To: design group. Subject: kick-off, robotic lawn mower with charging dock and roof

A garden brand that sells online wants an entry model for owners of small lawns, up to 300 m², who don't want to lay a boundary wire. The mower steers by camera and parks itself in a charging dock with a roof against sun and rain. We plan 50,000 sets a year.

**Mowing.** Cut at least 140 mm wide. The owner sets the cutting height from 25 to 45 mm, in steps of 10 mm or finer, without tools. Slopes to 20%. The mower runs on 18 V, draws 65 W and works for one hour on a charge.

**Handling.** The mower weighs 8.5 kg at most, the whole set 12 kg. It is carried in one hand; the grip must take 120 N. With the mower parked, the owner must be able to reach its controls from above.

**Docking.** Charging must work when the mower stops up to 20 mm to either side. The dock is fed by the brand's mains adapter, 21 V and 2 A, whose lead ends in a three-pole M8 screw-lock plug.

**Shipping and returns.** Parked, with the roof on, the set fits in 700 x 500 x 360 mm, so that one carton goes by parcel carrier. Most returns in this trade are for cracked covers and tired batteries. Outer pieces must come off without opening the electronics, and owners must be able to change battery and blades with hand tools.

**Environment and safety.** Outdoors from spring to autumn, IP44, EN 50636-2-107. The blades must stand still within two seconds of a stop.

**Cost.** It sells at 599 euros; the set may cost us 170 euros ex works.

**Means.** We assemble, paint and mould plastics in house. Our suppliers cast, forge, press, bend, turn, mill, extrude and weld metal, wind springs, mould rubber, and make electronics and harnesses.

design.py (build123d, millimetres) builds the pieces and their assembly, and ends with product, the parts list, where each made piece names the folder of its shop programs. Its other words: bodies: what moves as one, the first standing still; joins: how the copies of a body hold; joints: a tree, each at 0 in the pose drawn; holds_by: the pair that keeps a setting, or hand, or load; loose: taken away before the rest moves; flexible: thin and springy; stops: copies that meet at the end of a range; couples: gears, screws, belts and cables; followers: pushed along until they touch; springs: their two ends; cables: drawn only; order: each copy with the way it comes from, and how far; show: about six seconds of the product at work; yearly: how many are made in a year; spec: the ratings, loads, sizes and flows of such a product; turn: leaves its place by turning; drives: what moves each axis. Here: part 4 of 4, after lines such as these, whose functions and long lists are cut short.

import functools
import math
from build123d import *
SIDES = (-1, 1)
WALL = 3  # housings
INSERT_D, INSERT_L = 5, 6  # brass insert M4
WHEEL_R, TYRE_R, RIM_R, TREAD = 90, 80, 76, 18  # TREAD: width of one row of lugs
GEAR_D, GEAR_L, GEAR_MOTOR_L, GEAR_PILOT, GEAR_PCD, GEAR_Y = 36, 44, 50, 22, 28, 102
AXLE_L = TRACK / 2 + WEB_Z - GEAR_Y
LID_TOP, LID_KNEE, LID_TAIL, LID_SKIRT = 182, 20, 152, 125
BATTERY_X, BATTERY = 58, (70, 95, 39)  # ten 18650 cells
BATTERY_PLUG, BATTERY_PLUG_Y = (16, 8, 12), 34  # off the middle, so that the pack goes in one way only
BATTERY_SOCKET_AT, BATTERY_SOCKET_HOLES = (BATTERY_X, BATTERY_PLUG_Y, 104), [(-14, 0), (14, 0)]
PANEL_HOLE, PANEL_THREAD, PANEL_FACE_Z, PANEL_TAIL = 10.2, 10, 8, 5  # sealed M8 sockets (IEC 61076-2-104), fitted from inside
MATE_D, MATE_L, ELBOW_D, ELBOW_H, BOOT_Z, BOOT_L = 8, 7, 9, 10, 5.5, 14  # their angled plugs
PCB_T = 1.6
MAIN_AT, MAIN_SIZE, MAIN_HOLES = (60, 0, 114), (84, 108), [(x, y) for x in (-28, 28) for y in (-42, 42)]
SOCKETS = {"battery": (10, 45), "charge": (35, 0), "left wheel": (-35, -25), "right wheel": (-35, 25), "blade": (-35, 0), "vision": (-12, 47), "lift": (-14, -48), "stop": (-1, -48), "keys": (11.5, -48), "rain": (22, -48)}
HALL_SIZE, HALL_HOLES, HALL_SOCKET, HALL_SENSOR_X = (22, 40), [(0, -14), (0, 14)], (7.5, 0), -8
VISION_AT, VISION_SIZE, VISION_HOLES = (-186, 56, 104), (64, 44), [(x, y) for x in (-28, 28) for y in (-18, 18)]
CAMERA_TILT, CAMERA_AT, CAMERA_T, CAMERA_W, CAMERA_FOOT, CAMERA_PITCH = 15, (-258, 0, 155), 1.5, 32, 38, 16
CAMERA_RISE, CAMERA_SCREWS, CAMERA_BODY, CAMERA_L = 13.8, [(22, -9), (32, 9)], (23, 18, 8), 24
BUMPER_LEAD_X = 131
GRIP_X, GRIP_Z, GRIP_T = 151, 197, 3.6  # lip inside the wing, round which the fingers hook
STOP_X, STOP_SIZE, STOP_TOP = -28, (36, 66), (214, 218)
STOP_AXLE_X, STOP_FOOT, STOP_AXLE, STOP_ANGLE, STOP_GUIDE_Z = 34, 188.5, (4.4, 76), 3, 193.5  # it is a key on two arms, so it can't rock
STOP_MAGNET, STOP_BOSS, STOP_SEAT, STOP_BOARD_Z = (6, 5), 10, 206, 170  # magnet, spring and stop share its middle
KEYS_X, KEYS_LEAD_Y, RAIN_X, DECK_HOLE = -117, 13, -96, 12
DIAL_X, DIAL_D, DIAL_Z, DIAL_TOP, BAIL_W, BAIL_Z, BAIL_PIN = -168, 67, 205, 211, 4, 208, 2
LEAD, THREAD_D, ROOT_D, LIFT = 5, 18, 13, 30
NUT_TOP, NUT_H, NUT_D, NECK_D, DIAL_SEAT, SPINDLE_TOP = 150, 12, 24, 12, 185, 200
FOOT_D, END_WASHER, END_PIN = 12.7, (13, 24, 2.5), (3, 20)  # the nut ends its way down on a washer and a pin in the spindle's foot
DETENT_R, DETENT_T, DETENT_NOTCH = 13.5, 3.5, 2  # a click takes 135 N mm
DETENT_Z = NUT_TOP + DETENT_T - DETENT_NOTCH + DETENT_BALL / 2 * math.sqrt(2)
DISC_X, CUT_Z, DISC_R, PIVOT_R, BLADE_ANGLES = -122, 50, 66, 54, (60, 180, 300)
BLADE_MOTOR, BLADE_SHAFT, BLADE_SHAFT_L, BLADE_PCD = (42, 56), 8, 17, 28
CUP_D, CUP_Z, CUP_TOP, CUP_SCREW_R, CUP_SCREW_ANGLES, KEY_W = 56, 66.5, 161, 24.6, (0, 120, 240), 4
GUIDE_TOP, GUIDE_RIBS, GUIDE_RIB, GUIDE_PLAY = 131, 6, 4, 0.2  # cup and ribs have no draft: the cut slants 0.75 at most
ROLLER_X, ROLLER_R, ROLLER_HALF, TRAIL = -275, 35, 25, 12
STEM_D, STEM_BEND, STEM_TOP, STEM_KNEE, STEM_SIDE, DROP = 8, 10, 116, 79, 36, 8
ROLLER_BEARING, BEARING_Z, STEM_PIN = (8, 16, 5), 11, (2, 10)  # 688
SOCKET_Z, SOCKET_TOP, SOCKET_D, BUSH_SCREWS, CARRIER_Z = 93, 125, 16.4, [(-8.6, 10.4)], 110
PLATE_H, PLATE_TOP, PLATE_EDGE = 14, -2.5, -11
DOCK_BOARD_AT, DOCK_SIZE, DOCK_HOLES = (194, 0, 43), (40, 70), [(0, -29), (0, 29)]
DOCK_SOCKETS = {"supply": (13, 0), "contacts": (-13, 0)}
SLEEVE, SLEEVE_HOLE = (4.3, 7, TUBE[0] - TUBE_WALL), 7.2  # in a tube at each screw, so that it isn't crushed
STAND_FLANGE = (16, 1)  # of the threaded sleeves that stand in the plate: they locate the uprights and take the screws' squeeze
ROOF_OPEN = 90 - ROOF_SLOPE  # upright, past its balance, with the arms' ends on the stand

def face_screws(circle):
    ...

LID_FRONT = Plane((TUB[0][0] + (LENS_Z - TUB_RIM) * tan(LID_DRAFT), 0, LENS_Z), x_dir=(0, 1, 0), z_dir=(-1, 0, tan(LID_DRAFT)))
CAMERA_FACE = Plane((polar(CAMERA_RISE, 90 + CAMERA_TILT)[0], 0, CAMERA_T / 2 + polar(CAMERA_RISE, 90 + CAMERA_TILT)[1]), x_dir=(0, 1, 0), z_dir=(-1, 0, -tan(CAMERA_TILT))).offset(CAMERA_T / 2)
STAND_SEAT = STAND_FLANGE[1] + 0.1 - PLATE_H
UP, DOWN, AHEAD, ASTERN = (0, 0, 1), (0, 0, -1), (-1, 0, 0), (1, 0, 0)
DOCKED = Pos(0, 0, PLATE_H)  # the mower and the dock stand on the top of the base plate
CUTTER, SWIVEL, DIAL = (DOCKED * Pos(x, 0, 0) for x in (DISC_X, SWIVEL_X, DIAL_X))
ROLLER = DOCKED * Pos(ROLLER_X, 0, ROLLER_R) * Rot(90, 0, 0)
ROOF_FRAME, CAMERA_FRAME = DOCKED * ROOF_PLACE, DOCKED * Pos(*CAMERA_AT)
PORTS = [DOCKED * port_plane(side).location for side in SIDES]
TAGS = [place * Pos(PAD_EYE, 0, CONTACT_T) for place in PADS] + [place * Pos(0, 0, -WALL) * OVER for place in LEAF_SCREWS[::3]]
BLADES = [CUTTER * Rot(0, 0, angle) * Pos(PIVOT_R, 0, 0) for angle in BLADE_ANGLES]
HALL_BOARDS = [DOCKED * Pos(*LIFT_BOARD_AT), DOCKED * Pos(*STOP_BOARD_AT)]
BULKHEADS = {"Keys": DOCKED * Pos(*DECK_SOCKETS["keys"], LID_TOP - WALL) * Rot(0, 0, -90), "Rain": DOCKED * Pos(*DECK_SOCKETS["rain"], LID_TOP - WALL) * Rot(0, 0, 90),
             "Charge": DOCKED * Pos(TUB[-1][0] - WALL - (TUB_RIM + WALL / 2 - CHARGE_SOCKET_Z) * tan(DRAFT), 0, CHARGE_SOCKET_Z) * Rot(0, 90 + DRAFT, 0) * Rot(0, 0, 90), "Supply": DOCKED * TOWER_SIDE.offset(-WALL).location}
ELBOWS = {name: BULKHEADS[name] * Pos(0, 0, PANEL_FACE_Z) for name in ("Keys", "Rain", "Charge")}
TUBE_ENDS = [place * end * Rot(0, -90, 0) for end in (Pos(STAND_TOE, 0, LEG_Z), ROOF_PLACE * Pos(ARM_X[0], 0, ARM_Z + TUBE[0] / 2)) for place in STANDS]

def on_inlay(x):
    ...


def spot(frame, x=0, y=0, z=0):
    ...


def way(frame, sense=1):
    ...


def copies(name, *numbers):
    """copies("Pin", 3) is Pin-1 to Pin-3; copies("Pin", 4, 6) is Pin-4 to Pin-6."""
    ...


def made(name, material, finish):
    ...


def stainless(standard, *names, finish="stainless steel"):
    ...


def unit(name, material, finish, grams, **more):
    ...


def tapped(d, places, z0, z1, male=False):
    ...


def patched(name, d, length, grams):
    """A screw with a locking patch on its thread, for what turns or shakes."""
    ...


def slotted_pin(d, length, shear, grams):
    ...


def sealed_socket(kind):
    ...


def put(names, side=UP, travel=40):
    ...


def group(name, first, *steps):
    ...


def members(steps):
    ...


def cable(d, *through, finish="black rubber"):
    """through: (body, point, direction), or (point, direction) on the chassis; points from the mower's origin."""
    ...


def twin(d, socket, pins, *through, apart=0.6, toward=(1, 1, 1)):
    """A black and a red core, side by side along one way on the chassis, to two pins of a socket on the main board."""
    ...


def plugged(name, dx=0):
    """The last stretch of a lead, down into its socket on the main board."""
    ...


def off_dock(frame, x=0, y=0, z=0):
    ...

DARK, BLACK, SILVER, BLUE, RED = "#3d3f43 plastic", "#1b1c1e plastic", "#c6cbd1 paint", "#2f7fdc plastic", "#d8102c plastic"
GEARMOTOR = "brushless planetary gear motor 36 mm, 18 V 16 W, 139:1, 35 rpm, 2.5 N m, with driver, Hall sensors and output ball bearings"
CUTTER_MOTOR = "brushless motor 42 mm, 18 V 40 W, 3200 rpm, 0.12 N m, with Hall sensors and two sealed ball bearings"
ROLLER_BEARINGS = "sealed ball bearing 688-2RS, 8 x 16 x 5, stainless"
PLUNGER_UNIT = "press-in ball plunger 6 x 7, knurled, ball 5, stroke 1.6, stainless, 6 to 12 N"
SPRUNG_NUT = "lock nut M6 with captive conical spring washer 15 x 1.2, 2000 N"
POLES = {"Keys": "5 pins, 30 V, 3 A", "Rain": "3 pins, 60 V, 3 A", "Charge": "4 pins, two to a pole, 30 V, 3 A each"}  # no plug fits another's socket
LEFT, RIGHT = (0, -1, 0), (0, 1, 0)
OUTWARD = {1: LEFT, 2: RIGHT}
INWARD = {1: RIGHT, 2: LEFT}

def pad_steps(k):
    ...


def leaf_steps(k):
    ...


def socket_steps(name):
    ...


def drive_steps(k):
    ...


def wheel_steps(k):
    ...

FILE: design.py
def stand_steps(k):
    head = group(f"head {k}", f"Hinge head-{k}", put(f"Friction washer-{2 * k - 1}", OUTWARD[k]), put(f"Friction washer-{2 * k}", INWARD[k]))
    return [group(f"upright {k}", f"Upright-{k}", head, put(f"@head {k}", UP, 70), put(f"Head screw-{k}", AHEAD), put(f"Tube plug-{k}", AHEAD)), put(f"@upright {k}"), put([f"Stand screw-{k}", f"Stand screw-{k + 2}"]),
            group(f"arm {k}", f"Roof arm-{k}", put(f"Roof bracket-{k}", DOWN), put(f"Tube plug-{k + 2}", way(TUBE_ENDS[-1]))), put(f"@arm {k}", AHEAD, 60),
            put(f"Hinge bolt-{k}", OUTWARD[k], 50), put([f"Hinge nut-{k}", f"Hinge spring-{k}"], INWARD[k])]


MOWER_STEPS = [
    {"put": ["Chassis tub-1"]}, put("Cup wiper-1", DOWN), *socket_steps("Charge"), put("Battery socket-1"), put(copies("Socket screw", 2)), *drive_steps(1), *drive_steps(2),
    group("stem", "Caster stem-1", put("Stem pin-1", AHEAD), put("Stem bush-1"), put("Magnet carrier-1"), put("Lift magnet-1"), put("Stem screw-1")), put("@stem", DOWN, 60), put(copies("Bush screw", 2), DOWN),
    group("outer half", "Outer roller shell-1", put(["Bearing inner ring-1", "Bearing outer ring-1"], RIGHT)),
    group("roller", "Inner roller shell-1", put(["Bearing inner ring-2", "Bearing outer ring-2"], LEFT), put("Bearing spacer-1", LEFT), put("@outer half", LEFT), put(copies("Roller screw", 3), LEFT)),
    put("@roller", LEFT, 70), put("Roller axle screw-1", LEFT), put("Roller cap-1", LEFT),
    group("cutter", "Motor cup-1", put("Motor O-ring-1", UP, 90), put(["Blade motor-1", "Blade motor shaft-1"], UP, 110), put(copies("Blade motor screw", 4), DOWN), put("Disc hub-1", DOWN), put("Hub set screw-1", ASTERN),
          {**put("Height spindle-1", UP, 60), "lead": LEAD, "at": spot(DIAL)}, put("End washer-1", DOWN), put("End pin-1", AHEAD)),
    put("@cutter", UP, 100), put("Hall board-1"), put(copies("Hall board screw", 2)), put("Vision module-1"), put(copies("Vision screw", 4)),
    put("Main board-1"), put(copies("Main board screw", 4)), put("Lid gasket-1"),
    group("lid", "Chassis lid-1", put("Camera window-1", way(LID_FRONT.location)), *socket_steps("Keys"), *socket_steps("Rain"), put("Vent-1"), put("Hall board-2", DOWN), put(copies("Hall board screw", 3, 4), DOWN), put(["Detent plunger-1", "Detent ball-1"], DOWN),
          group("camera", "Camera bracket-1", put("Camera-1", way(CAMERA_FACE.location)), put(copies("Camera screw", 2), way(CAMERA_FACE.location, -1))), {"put": ["@camera"], "path": [[15, 0, 0], [0, 0, -60]]}, put(copies("Bracket screw", 2), DOWN)),
    put("@lid", UP, 90), put(copies("Lid screw", 10), DOWN), put("Spindle O-ring-1"),
    put(["Keys plug-1", "Rain plug-1"]), put("Charge plug-1", way(ELBOWS["Charge"])),  # in the open, each on the slack of its lead, before its cover goes on
    group("battery", "Battery-1", put("Battery pad-1"), put("Battery tab-1", ASTERN, 50)), put("@battery", DOWN, 60), group("hatch", "Battery hatch-1", put("Hatch gasket-1")), put("@hatch", DOWN), put(copies("Hatch screw", 6), DOWN),
    group("shell", "Body shell-1", put("Camera surround-1"), put("Left panel-1", LEFT), put("Right panel-1", RIGHT), put(copies("Panel screw", 3), RIGHT), put(copies("Panel screw", 4, 6), LEFT)), {"put": ["@shell"], "path": [[-9, 0, 0], [0, 0, 170]]},
    group("top", "Top cover-1", put("Top inlay-1"), put(copies("Inlay screw", 4), DOWN), put(["Keypad-1", "Rain sensor-1"])), put("@top"), put(copies("Top cover screw", 4), DOWN, 60),
    group("dial", "Height dial-1", put("Dial bail-1"), put("Bail pin-1", LEFT), put("Bail pin-2", RIGHT)), put("@dial"), put("Dial screw-1"),
    put("Tail cover-1", UP, 90), group("bumper", "Tail bumper-1", *pad_steps(1), *pad_steps(2)), put("@bumper", DOWN, 70), put(copies("Bumper screw", 2), UP, 90),
    put("Stop spring-1"), group("button", "Stop button-1", put("Stop magnet-1", DOWN)), put("@button"),
    group("rear", "Rear cover-1", put("Tail wing-1"), put(copies("Wing screw", 4), DOWN)), put("@rear", UP, 80), put(copies("Rear cover screw", 4), DOWN, 70),
    *wheel_steps(1), *wheel_steps(2), put("Blade shield-1", DOWN), put(copies("Shield screw", 3), DOWN),
    group("disc", "Blade disc-1", put(copies("Disc insert", 3), DOWN)), put("@disc", DOWN), put(copies("Disc screw", 3), DOWN), put(copies("Blade", 3), DOWN), put(copies("Blade screw", 3), DOWN)]

MOVING = {
    **{f"{name} wheel": [f"{piece}-{k}" for piece in ("Gearmotor shaft", "Wheel", "Tyre", "Hub cap", "Axle washer", "Axle screw", "Hub plug")] + copies("Cap screw", 3 * k - 2, 3 * k) for k, name in ((1, "left"), (2, "right"))},
    "caster": ["Caster stem-1", "Stem pin-1", "Bearing spacer-1", "Magnet carrier-1", "Lift magnet-1", "Stem screw-1", *copies("Bearing inner ring", 2), "Roller axle screw-1"],
    "roller": ["Outer roller shell-1", "Inner roller shell-1", *copies("Roller screw", 3), *copies("Bearing outer ring", 2), "Roller cap-1"],
    "cutter": ["Motor cup-1", "Motor O-ring-1", "Blade motor-1", *copies("Blade motor screw", 4), "Blade shield-1", *copies("Shield screw", 3)],
    "disc": ["Blade motor shaft-1", "Disc hub-1", "Hub set screw-1", "Blade disc-1", *copies("Disc screw", 3), *copies("Disc insert", 3), *copies("Blade screw", 3)],
    **{f"blade {k}": [f"Blade-{k}"] for k in (1, 2, 3)},
    "dial": ["Height spindle-1", "End washer-1", "End pin-1", "Height dial-1", "Dial screw-1", *copies("Bail pin", 2)], "bail": ["Dial bail-1"], "detent": ["Detent ball-1"], "stop button": ["Stop button-1", "Stop magnet-1"]}
ROOF_PARTS = ["Roof-1", *(name for piece in ("Roof arm", "Roof bracket", "Hinge bolt", "Hinge nut", "Hinge spring") for name in copies(piece, 2)), *(name for piece in ("Arm sleeve", "Roof insert", "Roof screw") for name in copies(piece, 4)), *copies("Tube plug", 3, 4)]
DIAL_TURNS, DRIVE_OUT = 360 * LIFT / LEAD, 300


def driven(distance):
    """The mower, rolled so far out of its dock."""
    return {"drive out": distance, **{name: round(math.degrees(distance / r)) for name, r in (("left wheel", WHEEL_R), ("right wheel", WHEEL_R), ("roller", ROLLER_R))}}


product = {
    "name": "Robotic lawn mower with charging dock and roof",
    "yearly": 50000,
    "pieces": {
        **made("Base plate", "PP", "#3a3937 plastic"), **made("Tower plinth", "ASA", "#2f2f30 plastic"), **made("Tower", "ASA", "#2f2f30 plastic"), **made("Roof", "ASA", DARK),
        **made("Upright", "mild steel S235", "#333538 paint"), **made("Roof arm", "mild steel S235", "#333538 paint"), **made("Roof bracket", "steel DC01", "#333538 paint"), **made("Hinge head", "aluminium A380", "#333538 paint"),
        **made("Contact pad", "brass C260", "nickel"), **made("Dock board", "FR4", "green"), **made("Main board", "FR4", "green"), **made("Hall board", "FR4", "green"),
        "Contact leaf": {**made("Contact leaf", "stainless spring steel 301", "nickel")["Contact leaf"], "flexible": True},
        **made("Chassis tub", "ABS", "#2b2c2e plastic"), **made("Chassis lid", "ABS", "#2b2c2e plastic"), **made("Battery hatch", "ABS", "#2b2c2e plastic"), **made("Motor mount", "PA6-GF30", BLACK),
        **made("Camera bracket", "aluminium 5052-H32", "aluminium"), **made("Camera window", "PC", "clear"), **made("Camera surround", "ASA", "#050506 plastic"),
        **made("Wheel", "PP-GF30", BLACK), **made("Tyre", "TPE", "#222324 rubber"), **made("Hub cap", "ASA", SILVER), **made("Hub plug", "PA6", SILVER),
        **made("Caster stem", "stainless steel 304", "stainless steel"), **made("Stem bush", "acetal (POM)", BLACK), **made("Magnet carrier", "acetal (POM)", "white plastic"),
        **made("Outer roller shell", "PA6", "#2b2c2e plastic"), **made("Inner roller shell", "PA6", "#2b2c2e plastic"), **made("Roller cap", "TPE", "#2b2c2e rubber"),
        **made("Motor cup", "PBT-GF30", BLACK), **made("Height spindle", "acetal (POM)", "white plastic"), **made("Blade shield", "PP", BLACK), **made("Disc hub", "aluminium 6061-T6", "aluminium"),
        **made("Blade disc", "PA6-GF30", BLACK), **made("Blade", "stainless steel 420", "stainless steel"), **made("Height dial", "ASA", BLUE), **made("Dial bail", "ASA", BLUE),
        **made("Stop spring", "stainless steel 304", "stainless steel"), **made("Stop button", "ASA", RED),
        **made("Body shell", "ASA", DARK), **made("Left panel", "ASA", SILVER), **made("Right panel", "ASA", SILVER), **made("Top cover", "ASA", DARK), **made("Top inlay", "ASA", SILVER),
        **made("Rear cover", "ASA", DARK), **made("Tail wing", "ASA", "#4a4c50 plastic"), **made("Tail cover", "ASA", DARK), **made("Tail bumper", "ASA", "#d9dbdc plastic"),
        **stainless("TAPPING 2.9x9.5", "Dock board screw", "Socket screw", "Main board screw", "Hall board screw", "Vision screw", "Pad screw", "Cap screw", "Bush screw", "Roller screw", "Shield screw", "Panel screw", "Inlay screw"),
        **stainless("TAPPING 2.9x13", "Mount screw"), **stainless("TAPPING 3.5x13", "Plinth screw", "Hatch screw", "Dial screw", "Bumper screw", "Bracket screw"),
        **stainless("TAPPING 3.5x16", "Lid screw", "Top cover screw", "Rear cover screw"), **stainless("TAPPING 4.2x16", "Wing screw"),
        **stainless("ISO7045 M3x10", "Leaf screw"), **stainless("ISO7045 M3x8", "Terminal screw"), **stainless("ISO10511 M3", "Contact nut", "Leaf nut"),
        **stainless("ISO7089 M4", "Axle washer"), **stainless("ISO7089 M12", "End washer"),
        "Detent plunger": unit(PLUNGER_UNIT, "stainless steel", "stainless steel", 0.6), "Detent ball": unit(PLUNGER_UNIT, "stainless steel", "stainless steel", 0.5),
        **stainless("ISO7380 M4x10", "Stand screw", finish="blackened steel"), **stainless("ISO7380 M4x8", "Head screw", finish="blackened steel"),
        **stainless("ISO7380 M4x16", "Roof screw", finish="blackened steel"), **stainless("TAPPING 2.9x9.5", "Tower screw", finish="blackened steel"),
        "Camera screw": patched("pan head screw ISO 7045 M3 x 6", 3, 6, 0.7), "Blade motor screw": patched("pan head screw ISO 7045 M3 x 8", 3, 8, 0.8), "Axle screw": patched("pan head screw ISO 7045 M4 x 12", 4, 12, 2),
        "Gearmotor screw": patched("sealing pan head screw M3 x 10, O-ring under the head", 3, 10, 0.9), "Hub set screw": patched("set screw ISO 4026 M4 x 5", 4, 5, 0.3),
        "Disc screw": patched("button head screw ISO 7380 M4 x 8", 4, 8, 1.1), "Roller axle screw": patched("flanged button head screw ISO 7380-2 M4 x 8", 4, 8, 1.3), "Stem screw": patched("socket head screw ISO 4762 M4 x 12", 4, 12, 2),
        "Blade screw": patched("mower blade shoulder screw M4 x 6, shoulder 6 x 1", 4, INSERT_L, 2),
        "Hinge bolt": unit("low flat head screw M6 x 40, head 15 x 2, fully threaded", "stainless steel A2", "blackened steel", 9, threads=tapped(6, [(0, 0)], 0, -40, True)),
        "Hinge nut": unit(SPRUNG_NUT, "stainless steel A2", "stainless steel", 2.6, threads=tapped(6, [(0, 0)], 0, 7)), "Hinge spring": unit(SPRUNG_NUT, "stainless spring steel 301", "stainless steel", 1.4),
        "Friction washer": unit("nylon shoulder washer M6, flange 18 x 1.6, shoulder 8 x 4", "PA6", BLACK, 0.5), "Tube plug": unit("tube end plug, ribbed, for tube 30 x 10 x 1.5", "LDPE", BLACK, 1.2),
        "Roof insert": {"bought": "INSERT M4x6"}, "Disc insert": {"bought": "INSERT M4x6"}, "Stop magnet": {"bought": "MAGNET 6x5"},
        "Supply socket": sealed_socket("3 pins, 60 V, 3 A, screw lock"), **{f"{name} socket": sealed_socket(f"{kind}, snap-in") for name, kind in POLES.items()},
        **{f"{name} plug": unit(f"circular cable plug M8, {kind}, snap-in, angled, IP67, moulded on its lead", "TPU", "black rubber", 3) for name, kind in POLES.items()},
        "Socket nut": unit("panel nut M10 x 0.75, 12 across flats", "brass, nickel plated", "nickel", 1, threads=tapped(PANEL_THREAD, [(0, 0)], 0, 2.5)),
        "Bearing inner ring": unit(ROLLER_BEARINGS, "stainless steel", "steel", 1.3), "Bearing outer ring": unit(ROLLER_BEARINGS, "stainless steel", "steel", 2.7),
        "Bail pin": slotted_pin(BAIL_PIN, 10, 2.82, 0.146), "Stem pin": slotted_pin(*STEM_PIN, 2.82, 0.146), "End pin": slotted_pin(*END_PIN, 6.32, 0.662),
        "Arm sleeve": unit("spacer sleeve 4.3 x 7 x 8.5", "stainless steel A2", "stainless steel", 1.6),
        "Stand sleeve": unit("flanged threaded sleeve M4, knurled barrel 7 x 10.4, flange 16 x 1", "stainless steel A2", "stainless steel", 3.6, threads=tapped(4, [(0, 0)], -STAND_FLANGE[1], PLATE_EDGE + SLEEVE[2] - STAND_SEAT)),
        "Bearing spacer": unit("spacer sleeve 8.2 x 10 x 22", "stainless steel A2", "stainless steel", 4.5),
        **{f"{name} O-ring": {"bought": f"ORING {size}", "material": "rubber NBR"} for name, size in (("Port", "40x2"), ("Spindle", "12x2"), ("Motor", "34x2"))},
        "Gearmotor": unit(GEARMOTOR, "steel", "steel", 500, threads=tapped(3, face_screws(GEAR_PCD), 0, -8)),
        "Gearmotor shaft": unit(GEARMOTOR, "stainless steel", "steel", 35, threads=tapped(4, [(0, 0)], AXLE_L, AXLE_L - 12)),
        "Blade motor": unit(CUTTER_MOTOR, "steel and aluminium", "blackened steel", 395, threads=tapped(3, face_screws(BLADE_PCD), 0, 7)),
        "Blade motor shaft": unit(CUTTER_MOTOR, "stainless steel", "steel", 26),
        "Battery": unit("lithium-ion battery pack 18 V 4 Ah, ten 18650 cells, with protection board, thermistor and keyed plug", "cells in shrink sleeve", "#2457a8 plastic", 560),
        "Vision module": unit("vision computer module 5 V 3 W with Wi-Fi, Bluetooth and heat sink", "FR4 and aluminium", "aluminium", 55),
        "Camera": unit("camera module 2 MP, 3.3 V 0.3 W, with M12 wide-angle lens", "aluminium and glass", BLACK, 18, threads=tapped(3, [(side * CAMERA_PITCH / 2, 0) for side in SIDES], 0, 6)),
        "Keypad": unit("self-adhesive membrane keypad, three keys (power, start, home) and a lamp, 24 V", "PET", BLACK, 3), "Rain sensor": unit("rain sensor with two stainless electrodes in a well, 3.3 V", "ABS and stainless steel", BLACK, 4),
        "Lift magnet": unit("ring magnet 12 x 4 x 3, magnetised along, neodymium", "neodymium magnet", "nickel", 2.26),
        "Battery socket": unit("keyed three-way battery socket, panel mount, 15 A, with leads", "PA66 and gilt brass", "#d8b400 plastic", 6),
        "Dock buffer": {"bought": "FOOT 16x8"}, "Vent": unit("self-adhesive breather membrane on a polyester ring, 12 mm, IP67", "PET", "white plastic", 0.05),
        "Ring terminal": unit("uninsulated crimp eyelet M3 for 0.75 mm2, 17 long", "tinned copper", "tin", 0.6),
        "Axle seal": unit("rotary shaft seal 10 x 17 x 5, nbr", "rubber NBR", "black rubber", 2), "Cup wiper": unit("wiper ring 56 x 66 x 5, nbr", "rubber NBR", "black rubber", 4),
        "Lid gasket": unit("silicone sponge cord 3 mm, skinned, spliced", "silicone foam", "#b5452f rubber", 4), "Hatch gasket": unit("silicone sponge cord 3 mm, skinned, spliced, short", "silicone foam", "#b5452f rubber", 1.3),
        "Battery pad": unit("self-adhesive foam pad 56 x 60 x 3", "foam", "black foam", 1), "Battery tab": unit("self-adhesive pull tab, woven polyester ribbon 20 x 70", "fabric", "black fabric", 0.4)},
    "bodies": {"dock": ["Base plate-1"], "roof": ROOF_PARTS, "chassis": [name for name in members(MOWER_STEPS) if name not in sum(MOVING.values(), [])], **MOVING},
    "joins": [
        ["Tower-1", "Tower plinth-1", "snap"], ["Camera window-1", "Chassis lid-1", "glue"], ["Camera surround-1", "Body shell-1", "glue"], ["Keypad-1", "Top inlay-1", "glue"], ["Rain sensor-1", "Top inlay-1", "glue"],
        ["Battery pad-1", "Battery-1", "glue"], ["Battery tab-1", "Battery-1", "glue"], ["Stop magnet-1", "Stop button-1", "glue"], ["Cup wiper-1", "Chassis tub-1", "glue"], ["Vent-1", "Chassis lid-1", "glue"], ["Dock buffer-1", "Tower-1", "glue"],
        *([f"{name} plug-1", f"{name} socket-1", "snap"] for name in POLES), *([name, "Base plate-1", "press"] for name in copies("Stand sleeve", 4)),
        *([f"Friction washer-{k}", f"Hinge head-{(k + 1) // 2}", "press"] for k in (1, 2, 3, 4)), *([plug, tube, "press"] for plug, tube in zip(copies("Tube plug", 4), copies("Upright", 2) + copies("Roof arm", 2))),
        ["Detent plunger-1", "Chassis lid-1", "press"], ["Roller cap-1", "Outer roller shell-1", "press"], ["Stem pin-1", "Caster stem-1", "press"], ["End pin-1", "Height spindle-1", "press"], *([name, "Height dial-1", "press"] for name in copies("Bail pin", 2)),
        ["Bearing outer ring-1", "Outer roller shell-1", "press"], ["Bearing outer ring-2", "Inner roller shell-1", "press"],  # a push fit: the shells' shoulders and the spacer keep them
        *([f"{a}-{k}", f"{b}-{k}", how] for k in (1, 2) for a, b, how in (("Tyre", "Wheel", "overmould"), ("Hub plug", "Hub cap", "snap"), ("Axle seal", "Motor mount", "press"), ("Roof bracket", "Roof arm", "weld"))),
        *([name, host, "press"] for piece, count, host in (("Roof insert", 4, "Roof-1"), ("Disc insert", 3, "Blade disc-1")) for name in copies(piece, count))],  # knurled, and melted in
    "joints": [
        {"name": "roof", "type": "hinge", "on": "dock", "moves": "roof", "at": spot(ROOF_FRAME), "axis": RIGHT, "range": [0, ROOF_OPEN], "holds_by": ["Friction washer-1", "Roof bracket-1"]},  # 13 N m of friction against 4 N m of weight
        {"name": "drive out", "type": "slide", "on": "dock", "moves": "chassis", "at": spot(DOCKED), "axis": AHEAD, "range": [0, DRIVE_OUT], "loose": True},
        *({"name": name, "type": "hinge", "on": "chassis", "moves": name, "at": spot(port), "axis": LEFT} for name, port in zip(("left wheel", "right wheel"), PORTS)),
        {"name": "caster", "type": "turn-slide", "on": "chassis", "moves": "caster", "at": spot(SWIVEL, z=CARRIER_Z), "axis": DOWN, "range": {"slide": [0, DROP], "turn": [-180, 180]}, "holds_by": "load"},  # it swivels without end
        {"name": "roller", "type": "hinge", "on": "caster", "moves": "roller", "at": spot(ROLLER), "axis": LEFT},
        {"name": "dial", "type": "hinge", "on": "chassis", "moves": "dial", "at": spot(DIAL, z=NUT_TOP), "axis": UP, "range": [0, DIAL_TURNS], "holds_by": ["Detent ball-1", "Height spindle-1"]},
        {"name": "cutting height", "type": "slide", "on": "chassis", "moves": "cutter", "at": spot(CUTTER, z=GUIDE_TOP), "axis": DOWN, "range": [0, LIFT]},
        {"name": "detent", "type": "slide", "on": "chassis", "moves": "detent", "at": spot(DIAL, -DETENT_R, 0, DETENT_Z), "axis": UP, "range": [0, 1.3]},
        {"name": "bail", "type": "hinge", "on": "dial", "moves": "bail", "at": spot(DIAL, z=BAIL_Z), "axis": RIGHT, "range": [0, 105], "holds_by": "hand"},  # its pins spring open and brake it; pressed down, it goes a few degrees on to the inlay
        {"name": "disc", "type": "hinge", "on": "cutter", "moves": "disc", "at": spot(CUTTER, z=CUP_Z), "axis": UP},
        *({"name": f"blade {k}", "type": "hinge", "on": "disc", "moves": f"blade {k}", "at": spot(place, z=CUT_Z), "axis": UP, "holds_by": "load"} for k, place in enumerate(BLADES, 1)),
        {"name": "stop", "type": "hinge", "on": "chassis", "moves": "stop button", "at": spot(DOCKED, STOP_AXLE_X, 0, STOP_FOOT), "axis": LEFT, "range": [0, STOP_ANGLE]}],
    "stops": [
        {"joint": "roof", "at": 0, "between": ["Roof bracket-1", "Hinge head-1"]}, {"joint": "roof", "at": ROOF_OPEN, "between": ["Roof arm-1", "Hinge head-1"]},  # the other side has the same stops
        {"joint": "cutting height", "at": 0, "between": ["Motor cup-1", "Height spindle-1"]}, {"joint": "cutting height", "at": LIFT, "between": ["Motor cup-1", "End washer-1"]},
        {"joint": "caster.slide", "at": 0, "between": ["Stem screw-1", "Chassis tub-1"]}, {"joint": "caster.slide", "at": DROP, "between": ["Magnet carrier-1", "Stem bush-1"]},
        {"joint": "stop", "at": 0, "between": ["Stop button-1", "Rear cover-1"]}, {"joint": "stop", "at": STOP_ANGLE, "between": ["Stop button-1", "Chassis lid-1"]}],
    "couples": [{"follows": "cutting height", "drive": "dial", "ratio": LEAD / 360, "between": ["Motor cup-1", "Height spindle-1"]}],
    "followers": [{"joint": "detent", "between": ["Detent ball-1", "Height spindle-1"], "toward": -1}],
    "springs": [{"copy": "Stop spring-1", "from": ["chassis", spot(DOCKED, STOP_X, 0, LID_TOP)], "to": ["stop button", spot(DOCKED, STOP_X, 0, STOP_SEAT)]}],
    # The controller takes 0.6 s to reach speed or to reverse, so that the nose stays down on a 27% slope.
    "drives": [
        *({"joint": name, "by": [f"Gearmotor-{k}", f"Gearmotor shaft-{k}"], "rated": 2.5, "peak": 5, "speed": 210} for k, name in ((1, "left wheel"), (2, "right wheel"))),
        {"joint": "disc", "by": ["Blade motor-1", "Blade motor shaft-1"], "rated": 0.12, "peak": 0.25, "speed": 19200}],
    # Rails:
    #   21 V 2 A      mains charger (constant current, then constant voltage; not drawn), sealed supply socket, dock board (varnished; fuse, suppressor, polarity guard), leaves, pads (plus on the right), charge plug and socket,
    #                 main board: fuse, charge switch, diode. The controller closes the switch only from 5 to 45 C at the pack's thermistor, and opens it when the pack is full
    #   18 V 9 A peak battery (4 Ah, own protection and thermistor), socket in the bay's roof, main board, 10 A fuse
    #   18 V logic    from the battery through the power latch, or from the dock. The power key closes the latch and the controller holds it; held for 3 s, or with the pack low, it lets go.
    #                 Switched off, every rail below is dead, the drives too, and the pack gives under 20 uA
    #   18 V drives   from the battery through a MOSFET that only the running controller turns on, and that either stop channel or the lift sensor turns off
    #   5 V 1 A       step-down converter: vision module, which feeds the camera; 3.3 V from it for controller, inertial sensor, Hall boards and keys
    # Loads:
    #   wheel gearmotors, 0.9 A (2 A peak) each: built-in drivers; supply, speed, direction, brake and tacho by the left and right wheel sockets.
    #     A shunt measures each one's current: its rise, or a jolt at the inertial sensor, tells of a bump, and the mower stops its blades and backs off
    #   blade motor, 2.5 A (5 A peak): three-phase bridge on the main board, which also brakes it; phases and Hall sensors by the blade socket, with a loop for the lift
    #   stop button and caster magnets: a Hall board each, two channels, by the stop and lift sockets
    #   keypad and rain sensor: a plug each, into the lid's sealed sockets, and on to the keys and rain sockets. The electrodes go to an analogue input: 3.3 V dry, under 1.2 V wet
    # Stop circuit, for the sensors' 60 mV a mT and 0.1 V of scatter; both magnets have their marked south pole down, toward the sensors' marked faces:
    #   stop button 2.06 V up, 2.46 V pressed, limit 2.25 V, passed after 1.9 of its middle's 3.2 mm; under 1.85 V (magnet turned or missing) the controller doesn't start
    #   caster 1.20 V standing, 1.65 V dropped or without its magnet, limit 1.45 V
    #   inertial sensor, for a tail raised by its handle: limits 15 degrees nose down, or 8 degrees of turning about the axle, tail up, within 0.5 s
    #   after any of these, the controller keeps the drives off until the start key is pressed
    "cables": [
        *(cable(2.4, ((BATTERY_X + side * 4, BATTERY_PLUG_Y + BATTERY_PLUG[1] / 2 + 1.5, BATTERY_SOCKET_AT[2] - 2), RIGHT), ((BATTERY_X + 2 + side * 4, 54, 102), RIGHT), ((65 + side * 4, 70, 119), UP), ((69 + side * 4, 58, 139), LEFT),
                *plugged("battery", side * 4), finish=colour) for side, colour in zip(SIDES, ("red rubber", "black rubber"))),
        *(cable(3.5, ((0, side * 25, WHEEL_R + GEAR_D / 2 - 0.3), UP), ((0, side * 25, 126), UP), ((12.5, side * 25, 138.5), ASTERN), *plugged(name)) for side, name in zip(SIDES, ("left wheel", "right wheel"))),
        cable(4.5, ("cutter", (DISC_X + 6, 0, CUP_Z + WALL + BLADE_MOTOR[1]), UP), ("cutter", (DISC_X + 6, 0, 152), UP), ("cutter", (DISC_X + 24, -2, 171), ASTERN), ((-48, -8, 140), ASTERN), ((6, 0, 146), ASTERN), *plugged("blade")),
        cable(3, ((VISION_AT[0] + 28, VISION_AT[1], VISION_AT[2] + 6), UP), ((-140, 60, 128), ASTERN), ((-40, 66, 132), ASTERN), ((34, 50, 140), ASTERN), *plugged("vision")),
        cable(1, ((VISION_AT[0] - 28, VISION_AT[1], VISION_AT[2] + 6), UP), ((-232, 48, 145), (-1, -0.6, 1)), ((-262, 28, 166), LEFT), (off_dock(CAMERA_FRAME * CAMERA_FACE.location, CAMERA_BODY[0] / 2, 0, CAMERA_BODY[2] / 2), LEFT), finish="#c98a2c plastic"),
        *twin(1.1, "lift", (-1, 1), (off_dock(HALL_BOARDS[0], *HALL_SOCKET, PCB_T + 2), ASTERN), ((-248, -9, 123), LEFT), ((-228, -55, 122), (1, -0.5, 0)), ((-120, -76, 122), ASTERN), ((-20, -66, 130), ASTERN), ((34, -52, 138), ASTERN)),
        *twin(1.1, "stop", (-1, 1), (off_dock(HALL_BOARDS[1], *HALL_SOCKET, PCB_T + 2), ASTERN), ((2, 0, 172), (1, 0, -0.3)), ((40, -28, 156), (1, -1, -0.4))),
        *(cable(1, (off_dock(on_inlay(x), side * 0.6, y, z), DOWN), (off_dock(ELBOWS[name], BOOT_L, side * 0.6 * sense, BOOT_Z), (0, sense, 0)), finish=colour)
          for name, x, y, z, sense in (("Keys", KEYS_X, KEYS_LEAD_Y, 0, 1), ("Rain", RAIN_X, 0, -4, -1)) for side, colour in zip(SIDES, ("black rubber", "red rubber"))),
        *twin(1, "keys", (-4, -2), (off_dock(BULKHEADS["Keys"], z=-PANEL_TAIL), DOWN), ((-95, 45, 160), ASTERN), ((20, 14, 157), (1, -0.6, 0))),
        *twin(1, "rain", (1, -1), (off_dock(BULKHEADS["Rain"], z=-PANEL_TAIL), DOWN), ((-75, -38, 156), ASTERN), ((50, -40, 150), (1, -0.3, -0.2))),
        *(cable(2, (off_dock(tag, 14, 0, 2.2), AHEAD), ((124, side * 24, 66), (0, -side * 0.6, 1)), ((BUMPER_LEAD_X + side * 1.1, 0, 92), UP), ((BUMPER_LEAD_X + side * 1.1, 0, 100), UP), ((BUMPER_LEAD_X + side * 1.1, 14, 106), RIGHT),
                ((128 + side * 1.1, 30, 112), (-0.5, 0, 1)), (off_dock(ELBOWS["Charge"], BOOT_L, 0, BOOT_Z + side * 1.1), LEFT), finish=colour) for side, tag, colour in zip(SIDES, TAGS, ("black rubber", "red rubber"))),
        *(cable(1.6, (off_dock(BULKHEADS["Charge"], side * 1.25, -3, -PANEL_TAIL), AHEAD), ((MAIN_AT[0] + SOCKETS["charge"][0], side * 1.25, MAIN_AT[2] + PCB_T + 1), (-1, 0, -0.5)), finish=colour) for side, colour in zip(SIDES, ("black rubber", "red rubber"))),
        *(cable(2, ("dock", off_dock(tag, 14, 0, 2.2), DOWN), ("dock", (DOCK_BOARD_AT[0] + DOCK_SOCKETS["contacts"][0], side * 1.25, 56), DOWN), ("dock", (DOCK_BOARD_AT[0] + DOCK_SOCKETS["contacts"][0], side * 1.25, DOCK_BOARD_AT[2] + PCB_T), DOWN), finish=colour)
          for side, tag, colour in zip(SIDES, TAGS[2:], ("black rubber", "red rubber"))),
        *(cable(1.6, ("dock", off_dock(BULKHEADS["Supply"], 0, -side * 1.25, -PANEL_TAIL), LEFT), ("dock", (DOCK_BOARD_AT[0] + DOCK_SOCKETS["supply"][0], side * 1.25, 60), DOWN), ("dock", (DOCK_BOARD_AT[0] + DOCK_SOCKETS["supply"][0], side * 1.25, DOCK_BOARD_AT[2] + PCB_T), DOWN), finish=colour)
          for side, colour in zip(SIDES, ("black rubber", "red rubber")))],
    "order": [
        {"put": ["Base plate-1"]}, put(copies("Stand sleeve", 4), DOWN),
        group("tower", "Tower-1", *leaf_steps(1), *leaf_steps(2), *socket_steps("Supply"), put("Dock buffer-1", AHEAD)),
        put("Tower plinth-1"), put(copies("Plinth screw", 4), DOWN), put("Dock board-1"), put(copies("Dock board screw", 2)), put("@tower"), put("Tower screw-1", AHEAD), put("Tower screw-2", ASTERN),
        *stand_steps(1), *stand_steps(2), put(copies("Arm sleeve", 4), way(ROOF_FRAME)),
        group("roof", "Roof-1", put(copies("Roof insert", 4), way(ROOF_FRAME, -1))), put("@roof", way(ROOF_FRAME)), put(copies("Roof screw", 4), way(ROOF_FRAME, -1), 20),
        {"group": "mower", "steps": MOWER_STEPS}, put("@mower", AHEAD, 600)],
    "show": [
        {"move": {"roof": ROOF_OPEN}, "seconds": 1}, {"move": {"bail": 80}, "seconds": 0.4}, {"move": {"dial": 1440}, "seconds": 1.2}, {"move": {"bail": 0}, "seconds": 0.3},
        {"move": {**driven(DRIVE_OUT), "disc": 2160}, "seconds": 2, "steady": True}, {"move": {"stop": STOP_ANGLE, "caster.slide": DROP, **{f"blade {k}": 60 for k in (1, 2, 3)}}, "seconds": 0.4},
        {"move": {"stop": 0, "caster.slide": 0, "caster.turn": 180}, "seconds": 0.5}, {"move": {**driven(0), "roller": 2 * driven(DRIVE_OUT)["roller"]}, "seconds": 1.5}, {"move": {"roof": 0}, "seconds": 0.8}],
    "spec": {"grams": 10400, "volts": 18, "watts": 65, "ip": 44, "run_hours": 1, "loads": [{"on": "Tail wing-1", "newtons": 120, "way": UP},
             {"on": "Tail wing-1", "newtons": 120, "way": [0.88, 0, 0.47], "at": spot(DOCKED, GRIP_X - GRIP_T / 2, 0, GRIP_Z + 8)}]},
}
